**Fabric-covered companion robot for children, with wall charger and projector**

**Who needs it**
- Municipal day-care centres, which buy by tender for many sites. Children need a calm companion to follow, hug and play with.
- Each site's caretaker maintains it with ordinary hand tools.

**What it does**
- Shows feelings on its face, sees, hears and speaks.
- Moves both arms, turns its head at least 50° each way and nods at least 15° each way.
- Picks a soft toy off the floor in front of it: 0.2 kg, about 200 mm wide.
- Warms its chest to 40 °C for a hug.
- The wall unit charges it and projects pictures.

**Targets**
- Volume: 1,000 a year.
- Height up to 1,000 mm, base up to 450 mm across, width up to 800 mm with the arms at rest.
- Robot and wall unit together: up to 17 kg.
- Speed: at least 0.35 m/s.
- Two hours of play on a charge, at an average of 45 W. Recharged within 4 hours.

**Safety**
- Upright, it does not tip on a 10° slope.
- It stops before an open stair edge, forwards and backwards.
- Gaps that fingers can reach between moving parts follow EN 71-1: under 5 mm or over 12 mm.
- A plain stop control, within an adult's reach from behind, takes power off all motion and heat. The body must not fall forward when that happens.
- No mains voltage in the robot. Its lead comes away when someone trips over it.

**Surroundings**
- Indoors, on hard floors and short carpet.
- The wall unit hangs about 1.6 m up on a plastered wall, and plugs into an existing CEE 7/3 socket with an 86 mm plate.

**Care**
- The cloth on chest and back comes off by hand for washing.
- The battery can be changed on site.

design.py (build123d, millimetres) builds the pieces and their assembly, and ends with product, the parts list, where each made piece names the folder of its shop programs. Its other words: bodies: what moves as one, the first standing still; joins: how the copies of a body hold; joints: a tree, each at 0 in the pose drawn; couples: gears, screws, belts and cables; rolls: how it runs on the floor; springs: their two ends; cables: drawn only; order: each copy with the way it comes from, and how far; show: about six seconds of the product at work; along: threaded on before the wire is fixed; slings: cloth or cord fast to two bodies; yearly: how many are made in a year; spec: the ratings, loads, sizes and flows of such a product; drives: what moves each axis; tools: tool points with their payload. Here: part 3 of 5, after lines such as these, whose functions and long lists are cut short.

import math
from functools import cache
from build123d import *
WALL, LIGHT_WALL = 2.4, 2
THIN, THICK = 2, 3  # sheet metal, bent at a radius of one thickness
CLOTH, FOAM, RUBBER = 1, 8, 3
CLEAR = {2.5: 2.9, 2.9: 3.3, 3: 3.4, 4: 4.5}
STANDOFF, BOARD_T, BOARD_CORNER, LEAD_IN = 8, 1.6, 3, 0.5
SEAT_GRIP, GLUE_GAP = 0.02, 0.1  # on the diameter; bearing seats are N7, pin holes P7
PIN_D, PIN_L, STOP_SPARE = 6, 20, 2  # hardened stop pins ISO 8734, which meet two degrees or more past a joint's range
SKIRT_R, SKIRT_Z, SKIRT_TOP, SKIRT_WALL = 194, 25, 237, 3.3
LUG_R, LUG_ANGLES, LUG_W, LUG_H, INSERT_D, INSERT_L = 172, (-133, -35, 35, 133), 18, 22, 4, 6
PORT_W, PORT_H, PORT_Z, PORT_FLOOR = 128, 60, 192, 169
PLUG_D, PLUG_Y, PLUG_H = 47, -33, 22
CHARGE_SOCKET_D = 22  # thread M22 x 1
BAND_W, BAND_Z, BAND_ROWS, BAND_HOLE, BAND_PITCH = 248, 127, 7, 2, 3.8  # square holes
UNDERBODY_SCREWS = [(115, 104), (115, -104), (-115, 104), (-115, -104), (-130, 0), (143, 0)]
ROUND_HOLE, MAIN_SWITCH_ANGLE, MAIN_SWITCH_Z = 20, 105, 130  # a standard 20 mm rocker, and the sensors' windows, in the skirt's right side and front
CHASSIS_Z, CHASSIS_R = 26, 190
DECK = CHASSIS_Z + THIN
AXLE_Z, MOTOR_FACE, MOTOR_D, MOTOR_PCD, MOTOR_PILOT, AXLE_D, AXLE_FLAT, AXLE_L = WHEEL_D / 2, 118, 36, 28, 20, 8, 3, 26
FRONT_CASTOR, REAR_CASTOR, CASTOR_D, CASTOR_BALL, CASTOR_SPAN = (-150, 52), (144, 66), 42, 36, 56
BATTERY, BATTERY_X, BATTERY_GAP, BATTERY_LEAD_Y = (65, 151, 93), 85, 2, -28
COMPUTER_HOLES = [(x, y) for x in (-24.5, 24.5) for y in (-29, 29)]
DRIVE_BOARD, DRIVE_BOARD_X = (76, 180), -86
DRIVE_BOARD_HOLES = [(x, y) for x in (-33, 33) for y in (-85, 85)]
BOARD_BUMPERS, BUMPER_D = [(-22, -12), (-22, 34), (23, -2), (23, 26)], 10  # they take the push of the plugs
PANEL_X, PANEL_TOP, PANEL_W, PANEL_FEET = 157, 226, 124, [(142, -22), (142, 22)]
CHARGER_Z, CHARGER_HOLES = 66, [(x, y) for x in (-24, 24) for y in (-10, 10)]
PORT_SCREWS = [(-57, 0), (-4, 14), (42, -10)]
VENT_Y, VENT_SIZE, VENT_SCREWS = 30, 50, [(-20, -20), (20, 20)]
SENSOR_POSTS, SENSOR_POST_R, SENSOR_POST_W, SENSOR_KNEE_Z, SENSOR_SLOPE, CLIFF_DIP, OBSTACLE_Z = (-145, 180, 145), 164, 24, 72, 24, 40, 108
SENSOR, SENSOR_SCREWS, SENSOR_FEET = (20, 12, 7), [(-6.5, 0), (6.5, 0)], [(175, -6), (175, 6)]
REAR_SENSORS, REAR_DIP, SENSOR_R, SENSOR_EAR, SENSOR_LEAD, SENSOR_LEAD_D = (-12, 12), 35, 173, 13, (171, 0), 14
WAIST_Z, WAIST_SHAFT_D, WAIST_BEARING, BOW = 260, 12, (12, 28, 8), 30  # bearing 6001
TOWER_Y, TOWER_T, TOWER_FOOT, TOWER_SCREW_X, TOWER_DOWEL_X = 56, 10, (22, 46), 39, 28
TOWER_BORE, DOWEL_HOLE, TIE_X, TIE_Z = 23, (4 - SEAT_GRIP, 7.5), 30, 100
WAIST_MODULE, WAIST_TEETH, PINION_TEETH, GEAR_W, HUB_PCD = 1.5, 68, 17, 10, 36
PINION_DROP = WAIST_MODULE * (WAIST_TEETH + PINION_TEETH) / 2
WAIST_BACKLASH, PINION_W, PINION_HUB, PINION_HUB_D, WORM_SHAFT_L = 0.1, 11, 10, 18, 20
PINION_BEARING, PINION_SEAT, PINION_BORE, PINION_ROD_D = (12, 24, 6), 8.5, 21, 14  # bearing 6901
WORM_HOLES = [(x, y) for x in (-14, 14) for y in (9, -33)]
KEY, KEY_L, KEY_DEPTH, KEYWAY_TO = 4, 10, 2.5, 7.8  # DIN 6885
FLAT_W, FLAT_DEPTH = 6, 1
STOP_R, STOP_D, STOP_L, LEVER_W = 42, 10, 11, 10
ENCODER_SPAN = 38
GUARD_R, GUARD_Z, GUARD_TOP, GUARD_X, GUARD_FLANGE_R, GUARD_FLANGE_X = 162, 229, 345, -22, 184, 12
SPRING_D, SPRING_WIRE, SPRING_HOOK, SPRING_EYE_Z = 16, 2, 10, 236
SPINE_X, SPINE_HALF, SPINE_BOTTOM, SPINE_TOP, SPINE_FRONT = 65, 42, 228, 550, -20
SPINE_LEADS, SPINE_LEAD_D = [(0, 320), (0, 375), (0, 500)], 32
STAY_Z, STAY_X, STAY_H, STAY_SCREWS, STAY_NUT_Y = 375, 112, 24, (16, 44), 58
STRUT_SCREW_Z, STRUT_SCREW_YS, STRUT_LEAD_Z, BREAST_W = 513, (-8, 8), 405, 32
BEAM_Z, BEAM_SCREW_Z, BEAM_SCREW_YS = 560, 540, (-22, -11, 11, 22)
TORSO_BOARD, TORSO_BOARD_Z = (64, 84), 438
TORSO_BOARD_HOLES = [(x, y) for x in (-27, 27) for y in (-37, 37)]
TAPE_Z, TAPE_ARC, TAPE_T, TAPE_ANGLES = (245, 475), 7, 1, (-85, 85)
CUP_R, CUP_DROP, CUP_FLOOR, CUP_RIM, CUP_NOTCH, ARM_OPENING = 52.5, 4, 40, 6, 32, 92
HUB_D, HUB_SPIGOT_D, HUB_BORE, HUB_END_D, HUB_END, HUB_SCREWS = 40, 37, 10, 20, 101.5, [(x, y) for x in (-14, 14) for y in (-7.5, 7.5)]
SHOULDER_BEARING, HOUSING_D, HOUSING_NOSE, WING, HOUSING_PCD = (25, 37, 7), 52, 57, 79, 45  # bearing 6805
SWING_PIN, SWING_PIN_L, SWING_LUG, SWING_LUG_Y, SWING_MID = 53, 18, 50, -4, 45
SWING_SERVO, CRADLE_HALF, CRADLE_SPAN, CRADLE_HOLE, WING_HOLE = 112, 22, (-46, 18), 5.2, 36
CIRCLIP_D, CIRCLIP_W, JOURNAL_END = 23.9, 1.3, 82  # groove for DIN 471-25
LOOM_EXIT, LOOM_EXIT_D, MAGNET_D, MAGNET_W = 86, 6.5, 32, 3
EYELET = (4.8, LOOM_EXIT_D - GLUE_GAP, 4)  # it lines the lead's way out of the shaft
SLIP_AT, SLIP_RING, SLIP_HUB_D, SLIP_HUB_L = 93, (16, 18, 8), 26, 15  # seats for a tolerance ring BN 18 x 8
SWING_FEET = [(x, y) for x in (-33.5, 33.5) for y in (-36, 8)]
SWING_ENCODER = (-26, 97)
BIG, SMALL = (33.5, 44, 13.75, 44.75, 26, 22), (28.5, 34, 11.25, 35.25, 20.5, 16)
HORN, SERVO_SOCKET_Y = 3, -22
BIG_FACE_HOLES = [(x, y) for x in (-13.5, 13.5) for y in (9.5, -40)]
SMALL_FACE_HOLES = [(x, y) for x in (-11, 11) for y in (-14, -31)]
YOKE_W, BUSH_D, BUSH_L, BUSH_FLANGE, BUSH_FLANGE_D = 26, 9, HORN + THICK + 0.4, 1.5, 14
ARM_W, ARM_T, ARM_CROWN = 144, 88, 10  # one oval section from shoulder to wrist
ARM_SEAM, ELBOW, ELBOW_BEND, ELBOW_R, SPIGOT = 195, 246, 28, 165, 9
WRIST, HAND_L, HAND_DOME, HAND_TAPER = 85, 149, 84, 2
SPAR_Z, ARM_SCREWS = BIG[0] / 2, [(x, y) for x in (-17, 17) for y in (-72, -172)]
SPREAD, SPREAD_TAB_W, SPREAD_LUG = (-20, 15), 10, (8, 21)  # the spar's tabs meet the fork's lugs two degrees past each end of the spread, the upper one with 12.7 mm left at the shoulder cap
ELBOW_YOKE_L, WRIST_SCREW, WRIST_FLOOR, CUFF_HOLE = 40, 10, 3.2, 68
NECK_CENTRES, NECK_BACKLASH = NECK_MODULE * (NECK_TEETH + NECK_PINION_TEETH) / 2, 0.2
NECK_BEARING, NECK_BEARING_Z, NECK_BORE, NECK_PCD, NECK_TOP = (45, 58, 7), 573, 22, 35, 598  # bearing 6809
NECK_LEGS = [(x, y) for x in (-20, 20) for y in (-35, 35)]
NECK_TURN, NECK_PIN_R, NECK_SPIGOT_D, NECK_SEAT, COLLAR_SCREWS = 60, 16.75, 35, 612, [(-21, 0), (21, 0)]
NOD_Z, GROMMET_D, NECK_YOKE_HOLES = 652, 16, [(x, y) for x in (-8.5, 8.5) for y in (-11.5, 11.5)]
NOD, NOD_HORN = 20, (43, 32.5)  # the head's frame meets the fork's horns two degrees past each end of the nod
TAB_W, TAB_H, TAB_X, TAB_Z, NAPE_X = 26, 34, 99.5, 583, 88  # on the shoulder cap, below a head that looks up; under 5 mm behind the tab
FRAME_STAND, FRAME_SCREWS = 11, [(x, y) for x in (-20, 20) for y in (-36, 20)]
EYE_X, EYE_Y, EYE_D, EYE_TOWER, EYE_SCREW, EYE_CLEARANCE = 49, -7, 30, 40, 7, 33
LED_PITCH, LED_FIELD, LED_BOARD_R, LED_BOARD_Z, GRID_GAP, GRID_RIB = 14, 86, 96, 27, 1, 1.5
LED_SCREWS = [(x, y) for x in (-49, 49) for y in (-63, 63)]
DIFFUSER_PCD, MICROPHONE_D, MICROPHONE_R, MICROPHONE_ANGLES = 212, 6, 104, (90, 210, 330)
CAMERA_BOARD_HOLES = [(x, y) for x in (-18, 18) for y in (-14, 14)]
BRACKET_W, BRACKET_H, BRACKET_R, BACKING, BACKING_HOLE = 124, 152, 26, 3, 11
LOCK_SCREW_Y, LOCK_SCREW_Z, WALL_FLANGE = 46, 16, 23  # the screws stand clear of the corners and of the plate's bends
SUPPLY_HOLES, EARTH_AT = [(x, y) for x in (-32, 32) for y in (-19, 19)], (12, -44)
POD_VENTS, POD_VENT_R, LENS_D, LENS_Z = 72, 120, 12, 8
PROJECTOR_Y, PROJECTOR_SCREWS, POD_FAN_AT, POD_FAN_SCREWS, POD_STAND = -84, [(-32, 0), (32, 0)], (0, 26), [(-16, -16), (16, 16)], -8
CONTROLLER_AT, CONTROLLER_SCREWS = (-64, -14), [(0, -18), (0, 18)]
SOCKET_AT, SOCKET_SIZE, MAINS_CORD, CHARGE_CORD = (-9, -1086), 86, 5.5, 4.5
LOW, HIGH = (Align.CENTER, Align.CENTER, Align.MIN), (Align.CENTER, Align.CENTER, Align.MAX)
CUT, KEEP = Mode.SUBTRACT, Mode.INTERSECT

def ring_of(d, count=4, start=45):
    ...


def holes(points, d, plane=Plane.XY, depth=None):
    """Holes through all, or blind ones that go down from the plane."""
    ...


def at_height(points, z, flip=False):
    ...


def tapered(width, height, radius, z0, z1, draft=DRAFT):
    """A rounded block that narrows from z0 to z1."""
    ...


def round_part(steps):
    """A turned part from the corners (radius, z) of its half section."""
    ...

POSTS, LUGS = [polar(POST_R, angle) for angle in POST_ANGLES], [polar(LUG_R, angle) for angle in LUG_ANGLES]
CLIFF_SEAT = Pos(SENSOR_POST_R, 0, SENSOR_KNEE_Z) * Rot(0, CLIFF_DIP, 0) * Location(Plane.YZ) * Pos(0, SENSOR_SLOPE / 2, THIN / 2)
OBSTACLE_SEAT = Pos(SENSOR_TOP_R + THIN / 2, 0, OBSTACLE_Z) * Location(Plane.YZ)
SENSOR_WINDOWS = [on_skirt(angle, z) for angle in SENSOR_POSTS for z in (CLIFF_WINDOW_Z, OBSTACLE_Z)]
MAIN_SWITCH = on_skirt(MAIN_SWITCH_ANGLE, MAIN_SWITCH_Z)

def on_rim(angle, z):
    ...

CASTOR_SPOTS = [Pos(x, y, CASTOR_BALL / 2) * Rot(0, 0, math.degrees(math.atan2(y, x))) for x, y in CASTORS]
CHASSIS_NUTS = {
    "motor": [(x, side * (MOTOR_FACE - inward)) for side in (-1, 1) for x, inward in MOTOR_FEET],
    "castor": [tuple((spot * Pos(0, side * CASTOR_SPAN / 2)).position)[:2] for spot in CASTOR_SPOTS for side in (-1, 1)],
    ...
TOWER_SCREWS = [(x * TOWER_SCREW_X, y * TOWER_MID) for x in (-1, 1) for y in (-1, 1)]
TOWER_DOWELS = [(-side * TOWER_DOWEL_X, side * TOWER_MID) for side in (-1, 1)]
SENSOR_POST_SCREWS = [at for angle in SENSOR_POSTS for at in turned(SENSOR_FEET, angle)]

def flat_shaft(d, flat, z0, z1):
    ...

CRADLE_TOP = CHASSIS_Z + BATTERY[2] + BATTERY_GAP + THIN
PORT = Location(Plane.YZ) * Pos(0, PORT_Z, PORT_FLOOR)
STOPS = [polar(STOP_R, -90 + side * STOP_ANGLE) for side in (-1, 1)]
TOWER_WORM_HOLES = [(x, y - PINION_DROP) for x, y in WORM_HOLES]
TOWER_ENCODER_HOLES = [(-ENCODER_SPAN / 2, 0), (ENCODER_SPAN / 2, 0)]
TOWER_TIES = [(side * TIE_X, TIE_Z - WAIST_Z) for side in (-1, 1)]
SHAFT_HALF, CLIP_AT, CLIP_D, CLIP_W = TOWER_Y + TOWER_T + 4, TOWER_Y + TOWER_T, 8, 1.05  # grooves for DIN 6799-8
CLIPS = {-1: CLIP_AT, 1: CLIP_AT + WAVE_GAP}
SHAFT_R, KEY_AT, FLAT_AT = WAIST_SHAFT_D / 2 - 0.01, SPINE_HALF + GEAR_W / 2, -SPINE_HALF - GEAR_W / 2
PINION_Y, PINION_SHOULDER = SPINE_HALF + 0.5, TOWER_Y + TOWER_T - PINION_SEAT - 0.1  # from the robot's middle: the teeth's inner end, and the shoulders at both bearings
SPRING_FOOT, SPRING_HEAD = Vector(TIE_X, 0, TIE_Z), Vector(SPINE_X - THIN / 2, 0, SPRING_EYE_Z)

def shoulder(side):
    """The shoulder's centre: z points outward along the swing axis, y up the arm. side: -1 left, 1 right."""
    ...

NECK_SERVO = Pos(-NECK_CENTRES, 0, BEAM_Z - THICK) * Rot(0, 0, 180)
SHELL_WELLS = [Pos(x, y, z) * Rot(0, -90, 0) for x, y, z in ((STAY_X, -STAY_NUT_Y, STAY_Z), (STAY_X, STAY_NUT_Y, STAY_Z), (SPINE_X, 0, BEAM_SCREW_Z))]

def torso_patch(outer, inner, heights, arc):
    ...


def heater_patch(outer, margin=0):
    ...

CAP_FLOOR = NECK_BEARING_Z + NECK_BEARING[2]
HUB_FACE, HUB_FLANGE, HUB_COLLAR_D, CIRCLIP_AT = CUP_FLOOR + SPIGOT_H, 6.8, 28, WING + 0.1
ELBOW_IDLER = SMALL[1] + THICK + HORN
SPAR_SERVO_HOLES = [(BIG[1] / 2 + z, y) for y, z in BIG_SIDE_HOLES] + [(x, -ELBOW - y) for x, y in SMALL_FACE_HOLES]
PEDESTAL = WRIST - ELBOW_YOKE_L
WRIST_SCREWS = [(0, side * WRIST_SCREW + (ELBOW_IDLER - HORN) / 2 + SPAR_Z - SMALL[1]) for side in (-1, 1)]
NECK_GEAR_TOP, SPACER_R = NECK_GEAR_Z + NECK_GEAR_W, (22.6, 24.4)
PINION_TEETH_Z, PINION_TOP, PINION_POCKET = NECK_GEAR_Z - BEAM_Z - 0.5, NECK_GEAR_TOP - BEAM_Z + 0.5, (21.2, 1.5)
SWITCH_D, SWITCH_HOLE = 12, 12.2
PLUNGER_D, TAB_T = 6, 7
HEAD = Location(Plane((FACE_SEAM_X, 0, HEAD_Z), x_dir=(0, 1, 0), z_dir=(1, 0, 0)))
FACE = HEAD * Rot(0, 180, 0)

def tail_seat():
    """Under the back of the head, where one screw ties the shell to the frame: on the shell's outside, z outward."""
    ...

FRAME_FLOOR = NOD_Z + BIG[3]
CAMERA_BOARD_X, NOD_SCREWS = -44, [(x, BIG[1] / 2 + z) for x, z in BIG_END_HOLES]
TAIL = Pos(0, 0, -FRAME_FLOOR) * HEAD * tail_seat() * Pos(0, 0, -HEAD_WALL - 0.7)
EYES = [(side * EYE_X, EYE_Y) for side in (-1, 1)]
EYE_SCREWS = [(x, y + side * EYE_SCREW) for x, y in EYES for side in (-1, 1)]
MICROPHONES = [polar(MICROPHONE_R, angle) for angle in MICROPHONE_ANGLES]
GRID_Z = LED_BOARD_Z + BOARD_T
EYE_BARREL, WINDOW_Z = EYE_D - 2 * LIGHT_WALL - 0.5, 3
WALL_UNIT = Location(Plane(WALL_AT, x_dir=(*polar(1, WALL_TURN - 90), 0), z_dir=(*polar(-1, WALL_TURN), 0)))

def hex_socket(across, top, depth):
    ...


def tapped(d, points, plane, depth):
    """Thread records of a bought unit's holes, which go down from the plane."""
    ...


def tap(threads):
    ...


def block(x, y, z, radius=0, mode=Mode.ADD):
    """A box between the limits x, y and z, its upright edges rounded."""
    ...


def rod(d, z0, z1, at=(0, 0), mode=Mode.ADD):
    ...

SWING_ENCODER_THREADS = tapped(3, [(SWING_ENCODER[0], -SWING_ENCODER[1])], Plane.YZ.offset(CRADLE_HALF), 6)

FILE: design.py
@cache
def make_swing_encoder():
    with BuildPart() as head:
        block((7, CRADLE_HALF), (SWING_ENCODER[0] - 6, -16), (-SWING_ENCODER[1] - 6, MAGNET_W - SLIP_AT))
        tap(SWING_ENCODER_THREADS)
    return head.part


MOTOR_THREADS, AXLE_THREADS = tapped(3, ring_of(MOTOR_PCD), Plane.XY, 6), tapped(4, [(0, 0)], Plane.XY.offset(AXLE_L), 10)


@cache
def make_wheel_motor():
    with BuildPart() as motor:
        add(round_part([(0, -103), (15, -103), (15, -93), (17.8, -93), (17.8, -36), (MOTOR_D / 2, -36), (MOTOR_D / 2, 0), (MOTOR_PILOT / 2, 0), (MOTOR_PILOT / 2, 2), (0, 2)]))
        rod(AXLE_D + 0.06, -20, 2, mode=CUT)
        tap(MOTOR_THREADS)
    return motor.part


@cache
def make_wheel_shaft():
    with BuildPart() as shaft:
        rod(AXLE_D, -20, 9)
        add(flat_shaft(AXLE_D, AXLE_FLAT, 8, AXLE_L))
        tap(AXLE_THREADS)
    return shaft.part


WORM_THREADS = tapped(4, WORM_HOLES, Plane.XY, 8)


@cache
def make_worm_motor():
    with BuildPart() as motor:
        block((-20, 20), (-42, 16), (-36, 0), 5)
        add(Solid.make_cylinder(17.8, 62, Plane((0, -42, -18), z_dir=(0, -1, 0))))
        rod(13.8, 0, 2)
        rod(AXLE_D + 0.06, -25, 2, mode=CUT)
        tap(WORM_THREADS)
    return motor.part


@cache
def make_worm_shaft():
    with BuildPart() as shaft:
        rod(AXLE_D, -25, 2)
        add(flat_shaft(AXLE_D, AXLE_FLAT, 1, WORM_SHAFT_L))
    return shaft.part


@cache
def make_castor(top):
    """Origin at the ball's centre. Its housing ends 14 mm above the floor."""
    flange = DECK - CASTOR_BALL / 2
    with BuildPart() as castor:
        add(round_part([(0, -4), (CASTOR_BALL / 2 + 1, -4), (CASTOR_D / 2, -2), (CASTOR_D / 2, top), (0, top)]))
        with BuildSketch(Plane.XY.offset(flange)):
            SlotCenterToCenter(CASTOR_SPAN, 10, rotation=90)
            Circle(CASTOR_D / 2 + 2)
        extrude(amount=THICK)
        Sphere(CASTOR_BALL / 2 + 0.05, mode=CUT)
        holes(ring_of(CASTOR_SPAN, 2, 90), CLEAR[3])
    return castor.part


@cache
def make_castor_ball():
    with BuildPart() as ball:
        Sphere(CASTOR_BALL / 2)
    return ball.part


@cache
def make_battery():
    with BuildPart() as battery:
        block((-BATTERY[0] / 2, BATTERY[0] / 2), (-BATTERY[1] / 2, BATTERY[1] / 2), (0, BATTERY[2]), 3)
        fillet(battery.edges().group_by(Axis.Z)[-1], 2)
        block((-BATTERY[0] / 2, -26), (BATTERY_LEAD_Y - 8, BATTERY_LEAD_Y + 8), (54, 62), mode=CUT)
    return battery.part


@cache
def make_battery_pad():
    """Drawn free: the battery squeezes it by a third."""
    with BuildPart() as pad:
        block((-18, 18), (-60, 60), (-1.5 * BATTERY_GAP, 0), 3)
    return pad.part


def module(size, screws, parts):
    """A bought circuit module: its board, and blocks for the parts on it."""
    with BuildPart() as board:
        block((-size[0] / 2, size[0] / 2), (-size[1] / 2, size[1] / 2), (0, BOARD_T), 2)
        for x, y, high in parts:
            block(x, y, (BOARD_T, BOARD_T + high))
        holes(screws, 3.2)
    return board.part


@cache
def make_computer():
    fins = [((-18, 14), (y, y + 1.5), 12) for y in range(-18, 16, 4)]
    return module((56, 85), COMPUTER_HOLES, [((-18, 14), (-18, 15.5), 3), *fins, ((-18, -4), (24, 42), 15), ((2, 18), (24, 42), 13), ((21, 26), (-22, 22), 8)])


@cache
def make_charger():
    return module((56, 28), CHARGER_HOLES, [((-7, 7), (-7, 7), 8), ((-19, -11), (-4, 4), 10), ((11, 19), (-4, 4), 10), ((-27, -21), (-4, 4), 7), ((21, 27), (-4, 4), 7)])


@cache
def make_camera_board():
    return module((44, 36), CAMERA_BOARD_HOLES, [((-8, 8), (-8, 8), 2), ((-21, -15), (-8, 8), 5), ((-6, 6), (-17, -11), 5)])


@cache
def make_controller():
    return module((30, 44), CONTROLLER_SCREWS, [((-9, 9), (-10, 10), 3), ((10, 15), (-13, -3), 6), ((10, 15), (1, 11), 6)])


@cache
def make_supply():
    return module((76, 51), SUPPLY_HOLES, [((-12, 12), (-12, 12), 22), ((-27, -16), (-12, 14), 20), ((16, 27), (-10, 14), 14), ((-16, -2), (-24, -16), 11), ((12, 26), (-24, -16), 11)])


VENT_THREADS = tapped(3, [(x, -y) for x, y in VENT_SCREWS], Plane((0, 0, 0), x_dir=(1, 0, 0), z_dir=(0, 0, -1)), 9)


@cache
def make_fan(size, threaded):
    with BuildPart() as fan:
        block((-size / 2, size / 2), (-size / 2, size / 2), (0, 10), 4)
        rod(size - 4, 0, 10, mode=CUT)
        rod(0.45 * size, 0, 9)
        for angle in (0, 60, 120):
            Box(size - 3, 2, 2, rotation=(0, 0, angle), align=LOW)
        for angle in range(0, 360, 60):
            add(Rot(0, 0, angle + 30) * Pos(0.2 * size, 0, 5.5) * Rot(35, 0, 0) * Solid.make_box(0.22 * size, 8, 0.8, Plane((0, -4, -0.4))))
        if threaded:
            tap(VENT_THREADS)
        else:
            holes(POD_FAN_SCREWS, CLEAR[2.9])
    return fan.part


@cache
def make_speaker():
    with BuildPart() as speaker:
        block((-VENT_SIZE / 2, VENT_SIZE / 2), (-VENT_SIZE / 2, VENT_SIZE / 2), (0, 12), 4)
        rod(28, -12, 0)
        add(round_part([(0, 7), (7, 5), (21, 12), (0, 12)]), mode=CUT)
        tap(VENT_THREADS)
    return speaker.part


SOCKET_THREAD, SOCKET_NUT_T, SWITCH_THREAD, SWITCH_NUT_T = {"d": CHARGE_SOCKET_D, "pitch": 1}, 4, {"d": SWITCH_D, "pitch": 0.75}, 2.5


@cache
def make_charge_socket():
    return round_part([(0, -20), (CHARGE_SOCKET_D / 2, -20), (CHARGE_SOCKET_D / 2, 0), (15, 0), (15, 2), (0, 2)])


@cache
def make_panel_nut(d, across, thick):
    with BuildPart() as nut:
        add(hex_socket(across, thick, thick))
        holes([(0, 0)], d)
    return nut.part


PLUG_CORD_Z = 13


@cache
def make_charge_plug():
    with BuildPart() as plug:
        Cylinder(PLUG_D / 2, PLUG_H - 2, align=LOW)
        fillet(plug.edges().sort_by(Axis.Z)[-1], 2.5)
        with Locations(Plane.YZ * Pos(0, PLUG_CORD_Z)):
            Cylinder(3.4, 50, align=LOW)
            with Locations(*[(0, 0, z) for z in range(22, 48, 5)]):
                Cylinder(4.6, 3, align=LOW)
    return plug.part


SENSOR_THREADS = tapped(2.5, SENSOR_SCREWS, Plane((0, 0, 0), x_dir=(1, 0, 0), z_dir=(0, 0, -1)), 5)
REAR_LENS = Pos(6, 0, -5.5) * Rot(0, 90 + REAR_DIP, 0)


@cache
def make_range_sensor():
    width, height, depth = SENSOR
    with BuildPart() as sensor:
        block((-width / 2, width / 2), (-height / 2, height / 2), (0, depth), 1)
        rod(4, depth - 1, depth, mode=CUT)
        tap(SENSOR_THREADS)
    return sensor.part


@cache
def make_rear_sensor():
    with BuildPart() as sensor:
        block((-6, 7.5), (-5.5, 5.5), (-8, 0), 1)
        split(bisect_by=Plane(REAR_LENS * Pos(0, 0, -0.5)), keep=Keep.BOTTOM)
        block((-4, 4), (0, SENSOR_EAR + 4), (-THIN, 0), 1)
        holes([(0, SENSOR_EAR)], CLEAR[3])
        holes([(0, 0)], 4, Plane(REAR_LENS), 1.5)
    return sensor.part


@cache
def make_sensor_window():
    r, seat = (ROUND_HOLE - GLUE_GAP) / 2, -SKIRT_WALL - 0.36
    return round_part([(0, seat - 0.8), (r + 1.5, seat - 0.8), (r + 1.5, seat), (r, seat), (r, -0.3), (0, -0.3)])


@cache
def make_waist_encoder():
    with BuildPart() as encoder:
        block((-ENCODER_SPAN / 2 - 5, ENCODER_SPAN / 2 + 5), (-6, 6), (0, THIN), 3)
        rod(28, 0, 12)
        rod(22, 0, 8, mode=CUT)
        holes(TOWER_ENCODER_HOLES, CLEAR[3])
    return encoder.part


@cache
def make_main_switch():
    r, catch = ROUND_HOLE / 2 - 0.1, -SKIRT_WALL - 0.05
    with BuildPart() as switch:
        add(round_part([(0, -15), (r, -15), (r, 0), (r + 1.6, 0), (r + 1.6, 2), (0, 2)]))
        with BuildSketch(Plane.YZ):
            Polygon((-6, 2), (6, 2), (6, 5), (-6, 3), align=None)
        extrude(amount=5, both=True)
        with BuildSketch(Plane.YZ):
            Polygon((1 - r, -9), (r - 1, -9), (r + 0.5, catch), (-r - 0.5, catch), align=None)
        extrude(amount=1.5, both=True)
        for y in (-3.5, 3.5):
            block((-2.4, 2.4), (y - 0.4, y + 0.4), (-22, -15))
    return switch.part


@cache
def make_earth_tag():
    with BuildPart() as tag:
        rod(6.5, 0, 0.8)
        block((-1.5, 1.5), (0, 10), (0, 0.8))
        block((-1.5, 1.5), (5, 10), (0, 3))
        holes([(0, 0)], 3.2)
    return tag.part


@cache
def make_heater():
    return heater_patch(CLOTH)


@cache
def make_cover_tape():
    """It beds into the foam."""
    return torso_patch(CLOTH, CLOTH + TAPE_T, TAPE_Z, TAPE_ARC)


@cache
def make_stop_switch():
    return round_part([(0, -22), (SWITCH_D / 2, -22), (SWITCH_D / 2, 0), (7, 0), (7, 1), (PLUNGER_D / 2 + 0.05, 1), (PLUNGER_D / 2 + 0.05, -11), (0, -11)])


@cache
def make_stop_plunger():
    return round_part([(0, -8), (PLUNGER_D / 2, -8), (PLUNGER_D / 2, TAB_X - LIGHT_WALL - NAPE_X), (0, TAB_X - LIGHT_WALL - NAPE_X)])

EYE_THREADS = tapped(2.5, [(0, -EYE_SCREW), (0, EYE_SCREW)], Plane((0, 0, 0), x_dir=(1, 0, 0), z_dir=(0, 0, -1)), 6)


@cache
def make_eye_module():
    with BuildPart() as eye:
        rod(EYE_BARREL, 0, 13)
        add(round_part([(0, 13), (6, 13), (6, 17), (3, 18.5), (0, 19)]))  # lens mount M12 x 0.5
        block((-3, 3), (-10.5, -7.5), (13, 14.5))
        tap(EYE_THREADS)
    return eye.part


LENS_SEAT = 120


@cache
def make_projector():
    with BuildPart() as projector:
        block((-26, 26), (-22, 22), (0, 24), 2)
        block((-37, 37), (-5, 5), (0, THIN), 3)
        for x in range(-24, 24, 5):
            block((x, x + 1.5), (22, 38), (0, 22))
        add(Solid.make_cylinder(LENS_D / 2, LENS_SEAT + PROJECTOR_Y - 22, Plane((0, -22, LENS_Z - POD_STAND), z_dir=(0, -1, 0))))
        holes(PROJECTOR_SCREWS, CLEAR[2.9])
    return projector.part


GLAND_THREAD, GLAND_NUT_T = {"d": 12, "pitch": 1.5}, 5


@cache
def make_gland(cord):
    """Its dome lies inside the bracket, and is screwed down on the cord."""
    with BuildPart() as gland:
        add(round_part([(0, -8), (6, -8), (6, 5.5), (8.3, 5.5), (8.3, 17), (6, 22), (0, 22)]))
        add(hex_socket(15, 3.5, 3.5))
        holes([(0, 0)], cord)
    return gland.part


@cache
def make_grommet(d, t):
    r, lip = d / 2, 1.2
    return round_part([(r - 2, -lip), (r + 0.8, -lip), (r + 0.8, 0), (r, 0), (r, t), (r + 1.5, t), (r + 1.5, t + lip), (r - 2, t + lip)])


@cache
def make_wall_socket():
    with BuildPart() as socket:
        add(tapered(SOCKET_SIZE, SOCKET_SIZE, 8, 0, 9, 12))
        rod(39, 1, 9, mode=CUT)
    return socket.part


MAINS_CORD_Z, MAINS_PLUG_TOP = 31, 54


@cache
def make_mains_plug():
    """CEE 7/7, angled; its pins lie in the wall and are not drawn."""
    with BuildPart() as plug:
        add(round_part([(0, 1), (19.5, 1), (19.5, 9), (18.5, 9), (18.5, 24), (15, 30), (13, 38), (0, 38)]))
        block((-9, 9), (0, 30), (23, 38), 2)
        with Locations(Plane.ZX * Pos(MAINS_CORD_Z, 0)):
            Cylinder(4.5, MAINS_PLUG_TOP, align=LOW)
            with Locations(*[(0, 0, y) for y in range(32, MAINS_PLUG_TOP, 5)]):
                Cylinder(7, 2.8, align=LOW)
    return plug.part


# ======================================================================== Assembly: where each copy goes, and in which order
PLACES, BODIES, JOINS, ORDER, JOINTS = {}, {"base": []}, [], [], []
UP, DOWN, FLIP = (0, 0, 1), (0, 0, -1), Rot(180, 0, 0)
SIDES = {-1: "left", 1: "right"}


def pointing(spot, way=UP, length=1):
    return tuple(round(length * v, 4) for v in (spot * Pos(*way)).position - spot.position)


def place(piece, body, spot):
    PLACES.setdefault(piece, []).append(spot)
    name = f"{piece}-{len(PLACES[piece])}"
    BODIES.setdefault(body, []).append(name)
    return name


def fit(steps, piece, body, spots, way=UP, travel=25, on=None, how="press"):
    """Puts copies of a piece in, each from `way` in its own axes, and joins them to the copy `on`."""
    spots = spots if isinstance(spots, list) else [spots]
    names = [place(piece, body, spot) for spot in spots]
    for origin in dict.fromkeys(pointing(spot, way) for spot in spots):
        steps.append({"put": [name for name, spot in zip(names, spots) if pointing(spot, way) == origin], **({"from": origin, "travel": travel} if steps else {})})
    JOINS.extend([name, on, how] for name in names if on)
    return names[0] if len(names) == 1 else names


def fit_along(steps, piece, body, spots, *path):
    """Puts copies in by several straight moves, given from their place outward."""
    steps.append({"put": [place(piece, body, spot) for spot in spots], "path": path})


def fit_unit(steps, fixed, moving, way=UP, travel=60):
    """Puts in the two parts of a bought unit, each given as (piece, body, place)."""
    names = [place(*fixed), place(*moving)]
    steps.append({"put": names, **({"from": pointing(fixed[2], way), "travel": travel} if steps else {})})
    return names


def fit_group(steps, name, inner, way, travel):
    steps += [{"group": name, "steps": inner}, {"put": ["@" + name], "from": way, "travel": travel}]


def on_face(frame, points, z=0, flip=False):
    return [frame * spot for spot in at_height(points, z, flip)]


def hinge(name, on, moves, spot, way=UP, limits=None):
    JOINTS.append({"name": name, "type": "hinge", "on": on, "moves": moves, "at": tuple(spot.position), "axis": pointing(spot, way), **({"range": limits} if limits else {})})


def fit_fork(steps, servo, size, body, idler):
    """Screws a fork to a servo's horn, and runs its other ear on the idler bush."""
    fit(steps, "Screw M2.5x8", body[1], on_face(servo, ring_of(size[5]), HORN + THICK), travel=10)
    back = servo * Pos(0, 0, -idler + HORN) * FLIP
    fit(steps, "Idler bush", body[0], back, travel=10)
    fit(steps, "Screw M3x16", body[0], back * Pos(0, 0, BUSH_L + BUSH_FLANGE), travel=18)


def lateral(side, y, z):
    """A frame on a cross axis: z points outward on that side, y up."""
    return Location(Plane((0, side * y, z), x_dir=(-side, 0, 0), z_dir=(0, side, 0)))


HERE, REARWARD = Location(), Location(Plane.YZ)

# ---- Chassis, wheels and castors
chassis = fit(ORDER, "Chassis", "base", Pos(0, 0, CHASSIS_Z))
fit(ORDER, "Clinch nut M4", "base", at_height(CHASSIS_NUTS["motor"] + CHASSIS_NUTS["cradle"], CHASSIS_Z, True), on=chassis)
fit(ORDER, "Clinch nut M3", "base", at_height(CHASSIS_NUTS["castor"], CHASSIS_Z, True) + at_height(CHASSIS_NUTS["hatch"] + CHASSIS_NUTS["sensor"] + UNDERBODY_SCREWS, DECK), on=chassis)
fit(ORDER, "Standoff", "base", at_height(CHASSIS_NUTS["board"], CHASSIS_Z), DOWN, on=chassis)
fit(ORDER, "Chassis grommet", "base", at_height([SENSOR_LEAD], CHASSIS_Z), on=chassis, how="snap")
DRIVES, WHEELS = [], []
for side, name in SIDES.items():
    steps, axle, wheel = [], lateral(side, MOTOR_FACE, AXLE_Z), f"{name} wheel"
    fit(steps, "Motor bracket", "base", axle)
    motor = fit_unit(steps, ("Wheel gearmotor", "base", axle), ("Wheel gearmotor shaft", wheel, axle), DOWN)
    fit(steps, "Screw M3x6", "base", on_face(axle, ring_of(MOTOR_PCD), THIN))
    hub = fit(steps, "Wheel", wheel, axle, travel=40)
    fit(steps, "Screw M4x10", wheel, axle * Pos(0, 0, AXLE_L + WALL))
    WHEELS.append([wheel, fit(steps, "Tyre", wheel, axle, travel=40, on=hub, how="glue")])
    fit_group(ORDER, f"{name} wheel unit", steps, UP, 110)
    hinge(wheel, "base", wheel, axle, (0, 0, -side))
    DRIVES.append({"joint": wheel, "by": motor, "rated": 1, "peak": 3, "speed": 424, "brake": False})  # the controller's limit, 0.37 m/s
fit(ORDER, "Screw M4x10", "base", at_height(CHASSIS_NUTS["motor"], DECK + THIN))
for centre, name in zip(CASTOR_SPOTS, ("front left castor", "front right castor", "rear left castor", "rear right castor")):
    kind = "Front castor" if centre.position.X < 0 else "Sprung castor"  # the sprung pair gives 10 mm, so that the wheels keep their grip over a 10 mm sill
    WHEELS.append([name, fit_unit(ORDER, (kind, "base", centre), (kind + " ball", name, centre))[1]])
    hinge(name, "base", name, Pos(centre.position), (0, -1, 0))
fit(ORDER, "Screw M3x10", "base", at_height(CHASSIS_NUTS["castor"], DECK + THICK))
fit(ORDER, "Rear cliff sensor", "base", [on_rim(angle, CHASSIS_Z) for angle in REAR_SENSORS], DOWN)
fit(ORDER, "Screw M3x6", "base", at_height(CHASSIS_NUTS["sensor"], CHASSIS_Z - THIN, True))
for k, angle in enumerate(SENSOR_POSTS):
    steps, at = [], Rot(0, 0, angle)
    post = fit(steps, "Sensor post", "base", at)
    fit(steps, "Clinch nut M3", "base", on_face(at, SENSOR_FEET, DECK + THIN), travel=12, on=post)
    for sensor, seat in (("Cliff sensor", CLIFF_SEAT), ("Obstacle sensor", OBSTACLE_SEAT)):
        fit(steps, sensor, "base", at * seat)
        fit(steps, "Screw M2.5x6", "base", on_face(at * seat, SENSOR_SCREWS, -THIN, True), travel=12)
    fit_group(ORDER, f"sensor post {k + 1}", steps, UP, 100)
fit(ORDER, "Screw M3x6", "base", at_height(SENSOR_POST_SCREWS, CHASSIS_Z, True))

# ---- Battery, boards and the rear panel
DRIVE_BOARD_AT, CRADLE_AT = Pos(DRIVE_BOARD_X, 0, CHASSIS_Z + STANDOFF), Pos(BATTERY_X, 0, CRADLE_TOP - THIN)
fit(ORDER, "Board bumper", "base", on_face(DRIVE_BOARD_AT, BOARD_BUMPERS, THIN - STANDOFF), on=chassis, how="glue")
fit(ORDER, "Drive board", "base", DRIVE_BOARD_AT, travel=60)
fit(ORDER, "Screw M3x6", "base", on_face(DRIVE_BOARD_AT, DRIVE_BOARD_HOLES, BOARD_T))
steps = []
cradle = fit(steps, "Battery cradle", "base", Pos(BATTERY_X, 0, DECK))
fit(steps, "Standoff", "base", on_face(CRADLE_AT, COMPUTER_HOLES), DOWN, on=cradle)
fit(steps, "Computer", "base", CRADLE_AT * Pos(0, 0, STANDOFF))
fit(steps, "Screw M3x6", "base", on_face(CRADLE_AT, COMPUTER_HOLES, STANDOFF + BOARD_T))
fit(steps, "Battery pad", "base", CRADLE_AT, DOWN, 100, on=cradle, how="glue")
fit_group(ORDER, "battery cradle", steps, UP, 100)
fit(ORDER, "Screw M4x10", "base", at_height(CHASSIS_NUTS["cradle"], DECK + THIN))
fit(ORDER, "Battery", "base", Pos(BATTERY_X, 0, CHASSIS_Z), DOWN, 125)
fit(ORDER, "Battery hatch", "base", Pos(BATTERY_X, 0, CHASSIS_Z - THIN), DOWN)
fit(ORDER, "Screw M3x6", "base", at_height(CHASSIS_NUTS["hatch"], CHASSIS_Z - THIN, True))
steps, vents = [], [REARWARD * Pos(side * VENT_Y, BAND_Z, PANEL_X) for side in SIDES]
panel, CHARGER_AT = fit(steps, "Rear panel", "base", HERE), REARWARD * Pos(0, CHARGER_Z, PANEL_X - STANDOFF) * Rot(0, 180, 0)
fit(steps, "Clinch nut M4", "base", at_height(PANEL_FEET, DECK + THIN), travel=12, on=panel)
fit(steps, "Standoff", "base", on_face(CHARGER_AT, CHARGER_HOLES, -STANDOFF), DOWN, on=panel)
fit(steps, "Charger", "base", CHARGER_AT)
fit(steps, "Screw M3x6", "base", on_face(CHARGER_AT, CHARGER_HOLES, BOARD_T))
fit(steps, "Speaker", "base", vents[0])
fit(steps, "Base fan", "base", vents[1])
fit(steps, "Screw M3x10", "base", [spot for vent in vents for spot in on_face(vent, VENT_SCREWS, -THIN, True)])
inner = []
fit(inner, "Port recess", "base", PORT)
charge_socket = fit(inner, "Charge socket", "base", PORT * Pos(PLUG_Y, 0), travel=45)
fit(inner, "Socket nut", "base", PORT * Pos(PLUG_Y, 0, -LIGHT_WALL) * FLIP)
fit_group(steps, "port", inner, (1, 0, 0), 25)
fit(steps, "Tapping screw 2.9x9.5", "base", on_face(PORT, PORT_SCREWS, PANEL_X - THIN - PORT_FLOOR, True))
fit_group(ORDER, "rear panel", steps, UP, 150)
fit(ORDER, "Screw M4x10", "base", at_height(PANEL_FEET, CHASSIS_Z, True))

# ---- Waist: the spine on its shaft, between two towers
waist, WEB = [], REARWARD * Pos(0, 0, SPINE_X)
spine = fit(waist, "Spine", "torso", HERE)
for side in SIDES:
    stay_screws = [(-side * x, STAY_Z - WAIST_Z) for x in STAY_SCREWS]
    fit(waist, "Clinch nut M4", "torso", on_face(lateral(side, SPINE_HALF, WAIST_Z), ring_of(HUB_PCD) + stay_screws, -THIN, True), travel=10, on=spine)
fit(waist, "Spine grommet", "torso", on_face(WEB, SPINE_LEADS, -THIN), on=spine, how="snap")
TORSO_BOARD_AT = WEB * Pos(0, TORSO_BOARD_Z, STANDOFF - THIN)
fit(waist, "Standoff", "torso", on_face(TORSO_BOARD_AT, TORSO_BOARD_HOLES, -STANDOFF), DOWN, 12, on=spine)
fit(waist, "Torso board", "torso", TORSO_BOARD_AT)
fit(waist, "Screw M3x6", "torso", on_face(TORSO_BOARD_AT, TORSO_BOARD_HOLES, BOARD_T))
waist_gear = fit(waist, "Waist gear", "torso", lateral(1, SPINE_HALF, WAIST_Z))
fit(waist, "Stop lever", "torso", lateral(-1, SPINE_HALF, WAIST_Z))
fit(waist, "Screw M4x16", "torso", [spot for side in SIDES for spot in on_face(lateral(side, SPINE_HALF, WAIST_Z), ring_of(HUB_PCD), GEAR_W)])
steps, WAIST = [], lateral(1, 0, WAIST_Z)
waist_shaft = fit(steps, "Waist shaft", "torso", WAIST)
fit(steps, "Key", "torso", WAIST * Location(Plane.ZX) * Pos(KEY_AT, 0, WAIST_SHAFT_D / 2 - KEY_DEPTH), on=waist_shaft)  # a light drive fit in a P9 keyway
fit_group(waist, "waist shaft", steps, (0, 1, 0), 140)
fit(waist, "Set screw M4x10", "torso", Pos(0, FLAT_AT, WAIST_Z + WAIST_SHAFT_D / 2 - FLAT_DEPTH + 10))
for side, name in SIDES.items():
    steps, inside = [], lateral(side, TOWER_Y, WAIST_Z)
    tower = fit(steps, "Waist tower", "base", inside)
    seat = inside * Pos(0, 0, TOWER_T - WAIST_BEARING[2])
    JOINS.append([fit_unit(steps, ("Waist bearing outer ring", "base", seat), ("Waist bearing inner ring", "torso", seat), travel=15)[0], tower, "press"])
    seat = inside * Pos(0, -PINION_DROP, TOWER_T - PINION_SEAT)
    JOINS.append([fit_unit(steps, ("Pinion bearing outer ring", "base", seat), ("Pinion bearing inner ring", "waist pinion", seat), travel=15)[0], tower, "press"])
    fit(steps, "Dowel", "base", Pos(*TOWER_DOWELS[side > 0], DECK - THICK), DOWN, on=tower)
    if side < 0:
        pins = fit(steps, "Stop pin", "base", on_face(inside, STOPS, PIN_L - STOP_L, True), on=tower)
        for pin, spot in zip(pins, on_face(inside, STOPS, 0, True)):
            fit(steps, "Stop sleeve", "base", spot, on=pin)
        ties = on_face(inside, TOWER_TIES, 0, True)
        fit(steps, "Tower tie", "base", ties)
        fit(steps, "Screw M4x16", "base", on_face(inside, TOWER_TIES, TOWER_T))
    else:
        PINION_AXIS = inside * Pos(0, -PINION_DROP, PINION_Y - TOWER_Y) * Rot(0, 0, -90 / PINION_TEETH)
        worm = inside * Pos(0, -PINION_DROP, TOWER_T) * Rot(0, 180, 0)
        waist_motor = fit_unit(steps, ("Waist gearmotor", "base", worm), ("Waist gearmotor shaft", "waist pinion", worm * Rot(0, 0, 180 + 90 / PINION_TEETH)), DOWN)
        fit(steps, "Screw M4x16", "base", on_face(inside, TOWER_WORM_HOLES, 0, True))
        inner = []
        waist_pinion = fit(inner, "Waist pinion", "waist pinion", PINION_AXIS)
        fit(inner, "Pinion rod", "waist pinion", PINION_AXIS * Pos(0, 0, -PINION_HUB), DOWN, on=waist_pinion)
        fit_group(steps, "waist pinion", inner, (0, -1, 0), 35)
    fit_group(waist, f"{name} tower", steps, (0, side, 0), 130)
fit(waist, "Screw M4x16", "base", on_face(lateral(1, TOWER_Y, WAIST_Z), TOWER_TIES, TOWER_T))
fit(waist, "Wave washer", "torso", lateral(1, CLIP_AT - 0.17, WAIST_Z), travel=10)
fit(waist, "Waist clip", "torso", [lateral(side, CLIPS[side] + 0.03, WAIST_Z) for side in SIDES], (-1, 0, 0), 35)
for clip in BODIES["torso"][-2:]:
    JOINS.append([clip, waist_shaft, "snap"])
fit(waist, "Encoder magnet", "torso", lateral(-1, SHAFT_HALF, WAIST_Z), on=waist_shaft, how="glue")
fit(waist, "Waist encoder", "base", lateral(-1, CLIP_AT, WAIST_Z))
fit(waist, "Screw M3x10", "base", on_face(lateral(-1, CLIP_AT, WAIST_Z), TOWER_ENCODER_HOLES, THIN))
fit_group(ORDER, "waist", waist, UP, 220)
fit(ORDER, "Screw M4x10", "base", at_height(TOWER_SCREWS, CHASSIS_Z, True))
spring_way = (SPRING_HEAD - SPRING_FOOT).normalized()
spring = place("Helper spring", "base", Location(Plane(SPRING_FOOT + spring_way * SPRING_HOOK, x_dir=(0, 1, 0), z_dir=spring_way)))
ORDER.append({"put": [spring], "path": [[-12, 0, 0], [0, 0, SPINE_TOP - TIE_Z]]})  # down inside the spine, behind the pinion's rod
hinge("waist", "base", "torso", WAIST, DOWN, [0, BOW])
hinge("waist pinion", "base", "waist pinion", PINION_AXIS, DOWN)
DRIVES.append({"joint": "waist", "by": waist_motor, "rated": 20, "peak": 30, "speed": 20, "brake": True})  # the self-locking worm is its only brake

# ---- Skirt and underbody
fit(ORDER, "Skirt post", "base", at_height(POSTS, DECK), travel=200)
fit(ORDER, "Screw M4x10", "base", at_height(POSTS, CHASSIS_Z, True))
steps = []
skirt = fit(steps, "Skirt", "base", HERE)
lugs = fit(steps, "Skirt lug", "base", [Rot(0, 0, angle) for angle in LUG_ANGLES], DOWN, 30, on=skirt, how="glue")
for lug, spot in zip(lugs, at_height(LUGS, DECK, True)):
    fit(steps, "Insert", "base", spot, on=lug)
fit(steps, "Sensor window", "base", SENSOR_WINDOWS, DOWN, 15, on=skirt, how="glue")
fit(steps, "Main switch", "base", MAIN_SWITCH, on=skirt, how="snap")
fit_group(ORDER, "skirt", steps, UP, 540)
fit(ORDER, "Screw M3x6", "base", at_height(LUGS, CHASSIS_Z, True))
fit(ORDER, "Waist guard", "base", HERE, travel=340)
fit(ORDER, "Screw M4x10", "base", at_height(POSTS, GUARD_Z))
fit(ORDER, "Underbody", "base", Pos(0, 0, CHASSIS_Z) * FLIP, travel=40)
fit(ORDER, "Screw M3x10", "base", at_height(UNDERBODY_SCREWS, CHASSIS_Z - WALL, True))

# ---- Shoulder beam with its bearings
for side, name in SIDES.items():
    steps, at = [], Pos(0, 0, STAY_Z) * Rot(0, 0, 90 - 90 * side)
    stay = fit(steps, "Chest stay", "torso", at)
    fit(steps, "Clinch nut M3", "torso", [at * Pos(end * (STAY_X - THIN), STAY_NUT_Y) * Rot(0, -90 * end, 0) for end in (-1, 1)], on=stay)
    fit_group(ORDER, f"{name} stay", steps, (0, side, 0), 160)
    fit(ORDER, "Screw M4x10", "torso", on_face(lateral(side, SPINE_HALF, STAY_Z), [(-side * x, 0) for x in STAY_SCREWS], THIN))
top = []
beam = fit(top, "Shoulder beam", "torso", HERE)
back_flange, front_flange = WEB * Pos(0, BEAM_SCREW_Z, -THIN - THICK) * Rot(0, 180, 0), Pos(THICK - SPINE_X, 0, BEAM_SCREW_Z) * Rot(0, 90, 0)
fit(top, "Clinch nut M4", "torso", at_height(NECK_LEGS, BEAM_Z - THICK, True) + on_face(back_flange, [(y, 0) for y in BEAM_SCREW_YS]), travel=10, on=beam)
fit(top, "Clinch nut M4", "torso", on_face(REARWARD, [(y, STRUT_SCREW_Z) for y in STRUT_SCREW_YS], THICK - SPINE_X), travel=10, on=beam)
fit(top, "Clinch nut M4", "torso", [spot for side in SIDES for spot in on_face(shoulder(side), SWING_FEET, -WING)], travel=10, on=beam)
fit(top, "Clinch nut M3", "torso", [back_flange, front_flange], travel=10, on=beam)
neck_servo = fit_unit(top, ("Small servo", "torso", NECK_SERVO), ("Small servo horn", "neck pinion", NECK_SERVO), DOWN, 120)
fit(top, "Screw M2.5x6", "torso", on_face(NECK_SERVO, SMALL_FACE_HOLES, THICK))
for side, name in SIDES.items():
    steps, axis = [], shoulder(side)
    housing = fit(steps, "Shoulder housing", "torso", axis * Rot(0, 0, side * SWING_MID))
    for depth, way in ((HOUSING_NOSE + SHOULDER_BEARING[2], UP), (WING, DOWN)):
        seat = axis * Pos(0, 0, -depth)
        JOINS.append([fit_unit(steps, ("Shoulder bearing outer ring", "torso", seat), ("Shoulder bearing inner ring", f"{name} shoulder", seat), way, 15)[0], housing, "press"])
    fit_group(top, f"{name} shoulder housing", steps, pointing(axis), 40)
    fit(top, "Screw M3x10", "torso", on_face(axis, ring_of(HOUSING_PCD), -WING - THICK, True), travel=14)
fit_group(ORDER, "shoulder beam", top, UP, 140)
fit(ORDER, "Screw M4x10", "torso", on_face(WEB, [(y, BEAM_SCREW_Z) for y in BEAM_SCREW_YS]))

# ---- Arms: each is built aside and goes into its bearings while the frame is open. Its lead runs through the shaft, and gets its plug inside.
TOOLS, SLINGS = [], []
for side, name in SIDES.items():
    steps, arm, hub, upper, fore = [], shoulder(side), f"{name} shoulder", f"{name} arm", f"{name} forearm"
    spread = arm * Location(Plane((BIG[1] / 2, 0, 0), x_dir=(0, 0, -1), z_dir=(1, 0, 0)))
    fork, elbow = spread * Rot(0, 0, -90), arm * Pos(0, -ELBOW)
    forearm, servo_face = elbow * Rot(0, 0, side * ELBOW_BEND), Pos(0, 0, SPAR_Z - SMALL[1]) * FLIP
    wrist, sleeve = forearm * Pos(0, -WRIST) * Rot(90, 0, 0), elbow * Rot(0, 90 - 90 * side, 0)
    fit(steps, "Arm spar", upper, arm * Pos(0, 0, SPAR_Z))
    spread_servo = fit_unit(steps, ("Large servo", upper, spread), ("Large servo horn", hub, fork), (1, 0, 0))
    elbow_servo = fit_unit(steps, ("Small servo", upper, elbow * servo_face), ("Small servo horn", fore, forearm * servo_face))
    fit(steps, "Screw M2.5x6", upper, on_face(arm, SPAR_SERVO_HOLES, SPAR_Z + THICK))
    inner = []
    shaft = fit(inner, "Shoulder shaft", hub, arm)
    fit(inner, "Short stop pin", hub, arm * Pos(0, HUB_BORE / 2, -SWING_PIN) * Rot(-90, 0, 0), on=shaft)
    fit(inner, "Loom eyelet", hub, arm * Pos(0, -HUB_END_D / 2 - LEAD_IN + EYELET[2], -LOOM_EXIT) * Rot(90, 0, 0), on=shaft, how="glue")
    fit(inner, "Shoulder cup", hub, arm, travel=40, on=shaft, how="glue")
    shoulder_yoke = fit(inner, "Shoulder yoke", hub, fork, (0, -1, 0), 45)
    fit(inner, "Loom bush", hub, arm * Pos(0, 0, -CUP_FLOOR - 0.5), travel=12, on=shoulder_yoke, how="glue")
    fit(inner, "Screw M3x10", hub, on_face(arm, HUB_SCREWS, THICK - CUP_FLOOR), travel=60)
    fit_group(steps, f"{name} shoulder hub", inner, pointing(arm, DOWN), 60)
    fit_fork(steps, fork, BIG, (upper, hub), BIG[1] + HORN)
    inner = []
    elbow_yoke = fit(inner, "Elbow yoke", fore, forearm * servo_face)
    fit(inner, "Clinch nut M3", fore, on_face(wrist, WRIST_SCREWS, -PEDESTAL - THICK, True), travel=10, on=elbow_yoke)
    fit_group(steps, f"{name} elbow yoke", inner, pointing(wrist), 45)
    fit_fork(steps, forearm * servo_face, SMALL, (upper, fore), ELBOW_IDLER)
    fit(steps, "Outer arm shell", upper, arm, travel=50)
    inner_shell = fit(steps, "Inner arm shell", upper, arm * Rot(0, 180, 0), travel=130)
    fit(steps, "Tapping screw 2.9x16", upper, on_face(arm, ARM_SCREWS, SPAR_Z - LIGHT_WALL, True), travel=80)
    inner = []
    insert = fit(inner, "Elbow insert", upper, sleeve)
    elbow_cover = place("Elbow cover", upper, sleeve)
    inner.append({"put": [elbow_cover], "along": insert})
    steps += [{"group": f"{name} elbow sleeve", "steps": inner},
              {"put": [f"@{name} elbow sleeve"], "path": [pointing(arm, (0, -1, 0), SPIGOT + 1), pointing(wrist, UP, 150)]}]
    inner = []
    plate = fit(inner, "Wrist plate", fore, wrist)
    core = fit(inner, "Hand core", fore, wrist, on=plate, how="weld")
    palm = fit(inner, "Palm cover", fore, wrist, travel=160, on=core, how="glue")
    fit_group(steps, f"{name} hand", inner, pointing(wrist), 60)
    fit(steps, "Screw M3x10", fore, on_face(wrist, WRIST_SCREWS, WRIST_FLOOR - PEDESTAL), travel=210)
    JOINS += [[elbow_cover, insert, "glue"], [elbow_cover, plate, "glue"], [insert, inner_shell, "snap"]]  # two screws free hand and sleeve as one spare
    fit_group(ORDER, f"{name} arm", steps, pointing(arm), 90)
    fit(ORDER, "Shoulder clip", hub, arm * Pos(0, 0, -CIRCLIP_AT - CIRCLIP_W + 0.05), DOWN, on=shaft, how="snap")
    fit(ORDER, "Magnet ring", hub, arm * Pos(0, 0, -SLIP_AT), DOWN, on=shaft, how="glue")
    slip_ring = fit(ORDER, "Tolerance ring", hub, arm * Pos(0, 0, -SLIP_AT - SLIP_RING[2]), DOWN, on=shaft)
    fit(ORDER, "Slip clutch", hub, arm, DOWN, on=slip_ring)
    hinge(f"{name} swing", "torso", hub, arm, (0, 0, side), [-45, 120])
    hinge(f"{name} spread", hub, upper, arm, (-1, 0, 0), list(SPREAD))
    JOINTS[-1]["after"] = {f"{name} swing": 90}  # the palms close in front of the body; beside it, the arm meets the cloth at -7
    hinge(f"{name} elbow", upper, fore, elbow, (0, 0, side), [-ELBOW_BEND, 70 - ELBOW_BEND])
    JOINTS[-1]["flexes"] = insert  # the fork is the hinge, and the rubber insert bends with it
    SLINGS.append([elbow_cover, upper, fore])
    DRIVES += [{"joint": f"{name} spread", "by": spread_servo, "rated": 3, "peak": 8, "speed": 45, "brake": False},
               {"joint": f"{name} elbow", "by": elbow_servo, "rated": 1.5, "peak": 3.5, "speed": 60, "brake": False}]
    TOOLS.append({"on": palm, "at": tuple((wrist * Pos(0, 1 - ARM_T / 2, HAND_L - HAND_DOME)).position), "payload_kg": 0.1})

# ---- Swing drives and the breast strut; then all leads are plugged in, and those for neck and head are laid up through the deck
for side, name in SIDES.items():
    steps, axis = [], shoulder(side)
    face = axis * Pos(0, 0, -SWING_SERVO)
    fit(steps, "Swing cradle", "torso", axis)
    servo = fit_unit(steps, ("Large servo", "torso", face), ("Large servo spline", f"{name} shoulder", face), DOWN)
    fit(steps, "Screw M2.5x6", "torso", on_face(face, BIG_FACE_HOLES, THIN), travel=35)
    fit(steps, "Swing encoder", "torso", axis, (0, -1, 0), 35)
    fit(steps, "Screw M3x6", "torso", axis * Pos(CRADLE_HALF + THIN, SWING_ENCODER[0], -SWING_ENCODER[1]) * Rot(0, 90, 0))
    ORDER += [{"group": f"{name} swing drive", "steps": steps}, {"put": [f"@{name} swing drive"], "path": [pointing(axis, DOWN, 7), [0, 0, -38], [-150, 0, 0]]}]
    for feet in (SWING_FEET[:2], SWING_FEET[2:]):
        fit_along(ORDER, "Screw M4x8", "torso", on_face(axis, feet, -WING - THICK - THIN, True), pointing(axis, DOWN, 12), pointing(axis, (feet[0][0], 0, 0), 5))
    DRIVES.append({"joint": f"{name} swing", "by": servo, "rated": 4, "peak": 6, "speed": 60, "brake": False})
steps, BREAST = [], REARWARD * Pos(0, 0, -SPINE_X - THIN)
strut = fit(steps, "Breast strut", "torso", HERE)
strut_feet = [spot for side in SIDES for spot in on_face(lateral(side, SPINE_HALF, STAY_Z), [(side * x, 0) for x in STAY_SCREWS])]
fit(steps, "Clinch nut M4", "torso", [spot * Pos(0, 0, -THIN) * FLIP for spot in strut_feet], travel=10, on=strut)
fit(steps, "Spine grommet", "torso", BREAST * Pos(0, STRUT_LEAD_Z), on=strut, how="snap")
fit_group(ORDER, "breast strut", steps, (-1, 0, 0), 130)
for side, feet in zip(SIDES, (strut_feet[:2], strut_feet[2:])):
    fit_along(ORDER, "Screw M4x10", "torso", [spot * Pos(0, 0, THIN) for spot in feet], (0, side * 40, 0), (-200, 0, 0))
fit(ORDER, "Screw M4x8", "torso", on_face(BREAST, [(y, STRUT_SCREW_Z) for y in STRUT_SCREW_YS], 0, True))

# ---- The torso's skin: the chest goes on first, and its heater is plugged in from the open back
HALVES = {"Chest pad": Rot(0, 0, 180), "Back pad": HERE}
for kind, half in HALVES.items():
    steps = []
    shell = fit(steps, "Torso shell", "torso", half)
    pad = fit(steps, kind, "torso", half, (1, 0, 0), 200, on=shell, how="glue")
    if kind == "Chest pad":
        fit(steps, "Heater", "torso", half, (1, 0, 0), 80, on=pad, how="glue")
    tapes = fit(steps, "Cover tape", "torso", [half * Rot(0, 0, angle) for angle in TAPE_ANGLES], (1, 0, 0), on=pad, how="glue")
    fit_group(ORDER, kind.lower(), steps, pointing(half, (1, 0, 0)), 200)
    fit(ORDER, "Screw M3x10", "torso", [half * well * Pos(0, 0, -WALL) * FLIP for well in SHELL_WELLS], travel=55)
    cover = fit(ORDER, "Torso cover", "torso", half, (1, 0, 0), 200)
    JOINS += [[cover, tape, "sew"] for tape in tapes]  # the tape's loop side is sewn to the cloth and its hook side stuck to the pad; both are drawn as one

# ---- Neck, cap and collar, threaded over the leads
PINION_AT = Pos(-NECK_CENTRES, 0, BEAM_Z)
neck_pinion = fit(ORDER, "Neck pinion", "neck pinion", PINION_AT, travel=50)
fit(ORDER, "Screw M2.5x12", "neck pinion", on_face(PINION_AT, ring_of(SMALL[5]), PINION_TOP - PINION_POCKET[1]))
steps, seat = [], Pos(0, 0, NECK_BEARING_Z)
housing = fit(steps, "Neck housing", "torso", HERE)
rings = fit_unit(steps, ("Neck bearing outer ring", "torso", seat), ("Neck bearing inner ring", "neck", seat), travel=15)
JOINS.append([rings[0], housing, "press"])
neck_hub = fit(steps, "Neck hub", "neck", HERE, on=rings[1])
fit(steps, "Stop pin", "neck", Pos(NECK_PIN_R, 0, BEAM_Z - THICK), DOWN, on=neck_hub)
neck_gear = fit(steps, "Neck gear", "neck", Pos(0, 0, NECK_GEAR_TOP), DOWN)
fit(steps, "Screw M3x10", "neck", at_height(ring_of(NECK_PCD), NECK_GEAR_TOP - WALL, True))
fit_group(ORDER, "neck bearing", steps, UP, 60)
steps, NAPE = [], REARWARD * Pos(0, TAB_Z, NAPE_X - 0.1)
fit(steps, "Shoulder cap", "torso", HERE)
switch = fit_unit(steps, ("Stop switch", "torso", NAPE), ("Stop switch plunger", "stop tab", NAPE), travel=30)
fit_along(steps, "Switch nut", "torso", [NAPE * Pos(0, 0, -LIGHT_WALL - 0.15) * FLIP * Rot(0, 0, 30)], (-21, 0, 0), (0, 0, -100))
fit(steps, "Stop tab", "stop tab", REARWARD * Pos(0, TAB_Z, TAB_X), on=switch[1], how="glue")
fit_group(ORDER, "shoulder cap", steps, UP, 110)
fit(ORDER, "Screw M4x30", "torso", at_height(NECK_LEGS, CAP_FLOOR + LIGHT_WALL), travel=55)
fit(ORDER, "Neck collar", "neck", HERE, travel=40)
fit(ORDER, "Screw M3x6", "neck", at_height(COLLAR_SCREWS, NECK_TOP + LIGHT_WALL), travel=50)
NOD_AT = Location(Plane((0, BIG[1] / 2, NOD_Z), x_dir=(1, 0, 0), z_dir=(0, 1, 0)))
steps = []
neck_yoke = fit(steps, "Neck yoke", "neck", NOD_AT)
fit(steps, "Neck grommet", "neck", Pos(0, 0, NECK_SEAT), on=neck_yoke, how="snap")
fit_group(ORDER, "neck yoke", steps, UP, 50)
fit(ORDER, "Screw M3x10", "neck", at_height(NECK_YOKE_HOLES, NECK_SEAT + THICK), travel=80)
nod_servo = fit_unit(ORDER, ("Large servo", "head", NOD_AT), ("Large servo horn", "neck", NOD_AT), (0, -1, 0), 55)
fit_fork(ORDER, NOD_AT, BIG, ("head", "neck"), BIG[1] + HORN)

hinge("neck turn", "torso", "neck", seat, UP, [-NECK_TURN, NECK_TURN])
hinge("neck pinion", "torso", "neck pinion", PINION_AT)
hinge("neck nod", "neck", "head", Pos(0, 0, NOD_Z), (0, -1, 0), [-NOD, NOD])
JOINTS.append({"name": "stop tab", "type": "slide", "on": "torso", "moves": "stop tab", "at": tuple(NAPE.position), "axis": (-1, 0, 0), "range": [0, 3], "holds_by": switch})
DRIVES += [{"joint": "neck turn", "by": neck_servo, "rated": 1, "peak": 3, "speed": 90, "brake": False},
           {"joint": "neck nod", "by": nod_servo, "rated": 1.5, "peak": 3.5, "speed": 60, "brake": False}]

# ---- Head
steps, FRAME = [], Pos(0, 0, FRAME_FLOOR)
frame = fit(steps, "Head frame", "head", FRAME)
fit(steps, "Clinch nut M3", "head", FRAME * TAIL * Pos(0, 0, -THICK) * FLIP, travel=10, on=frame)
fit(steps, "Standoff", "head", on_face(FRAME * Pos(CAMERA_BOARD_X, 0), CAMERA_BOARD_HOLES), DOWN, on=frame)
fit(steps, "Camera board", "head", FRAME * Pos(CAMERA_BOARD_X, 0, STANDOFF))
fit(steps, "Screw M3x6", "head", on_face(FRAME * Pos(CAMERA_BOARD_X, 0), CAMERA_BOARD_HOLES, STANDOFF + BOARD_T))
fit_group(ORDER, "head frame", steps, UP, 30)
fit(ORDER, "Screw M2.5x6", "head", on_face(FRAME, NOD_SCREWS, THICK))
steps = []
carrier = fit(steps, "Face carrier", "head", FACE)
fit(steps, "Microphone", "head", on_face(FACE, MICROPHONES, -1), on=carrier, how="glue")
fit(steps, "LED board", "head", FACE * Pos(0, 0, LED_BOARD_Z), travel=45)
fit(steps, "Light grid", "head", FACE * Pos(0, 0, GRID_Z), travel=45)
fit(steps, "Tapping screw 2.9x9.5", "head", on_face(FACE, LED_SCREWS, GRID_Z + GRID_RIB), travel=40)
eyes = fit(steps, "Eye module", "head", on_face(FACE, EYES, EYE_TOWER))
fit(steps, "Screw M2.5x6", "head", on_face(FACE, EYE_SCREWS, EYE_TOWER - LIGHT_WALL, True), travel=55)
diffuser = fit(steps, "Diffuser", "head", FACE, travel=70)
fit(steps, "Tapping screw 2.9x9.5", "head", on_face(FACE, ring_of(DIFFUSER_PCD), 0, True))
fit(steps, "Face cover", "head", FACE, travel=75, on=diffuser, how="glue")
for eye, spot in zip(eyes, on_face(FACE, EYES, EYE_TOWER + WINDOW_Z)):
    fit(steps, "Eye window", "head", spot, travel=30, on=eye, how="glue")
fit_group(ORDER, "face", steps, (-1, 0, 0), 80)
fit(ORDER, "Tapping screw 2.9x9.5", "head", on_face(FACE, FRAME_SCREWS, -FRAME_STAND - THICK, True), travel=15)
fit(ORDER, "Head shell", "head", HEAD, travel=260, on=carrier, how="snap")
fit(ORDER, "Head screw", "head", HEAD * tail_seat(), travel=15)

# ---- Wall unit: the house's wall holds its four plugs and the socket. The wall is not drawn, and what hangs on it is listed with the base
steps, SUPPLY_AT = [], WALL_UNIT * Pos(0, 0, BACKING + STANDOFF)
wall_plate = fit(steps, "Wall plate", "base", WALL_UNIT)
LOCKS = [WALL_UNIT * Pos(0, y, LOCK_SCREW_Z) * Rot(0, 90 * side, 0) for side in SIDES for y in (-LOCK_SCREW_Y, LOCK_SCREW_Y)]
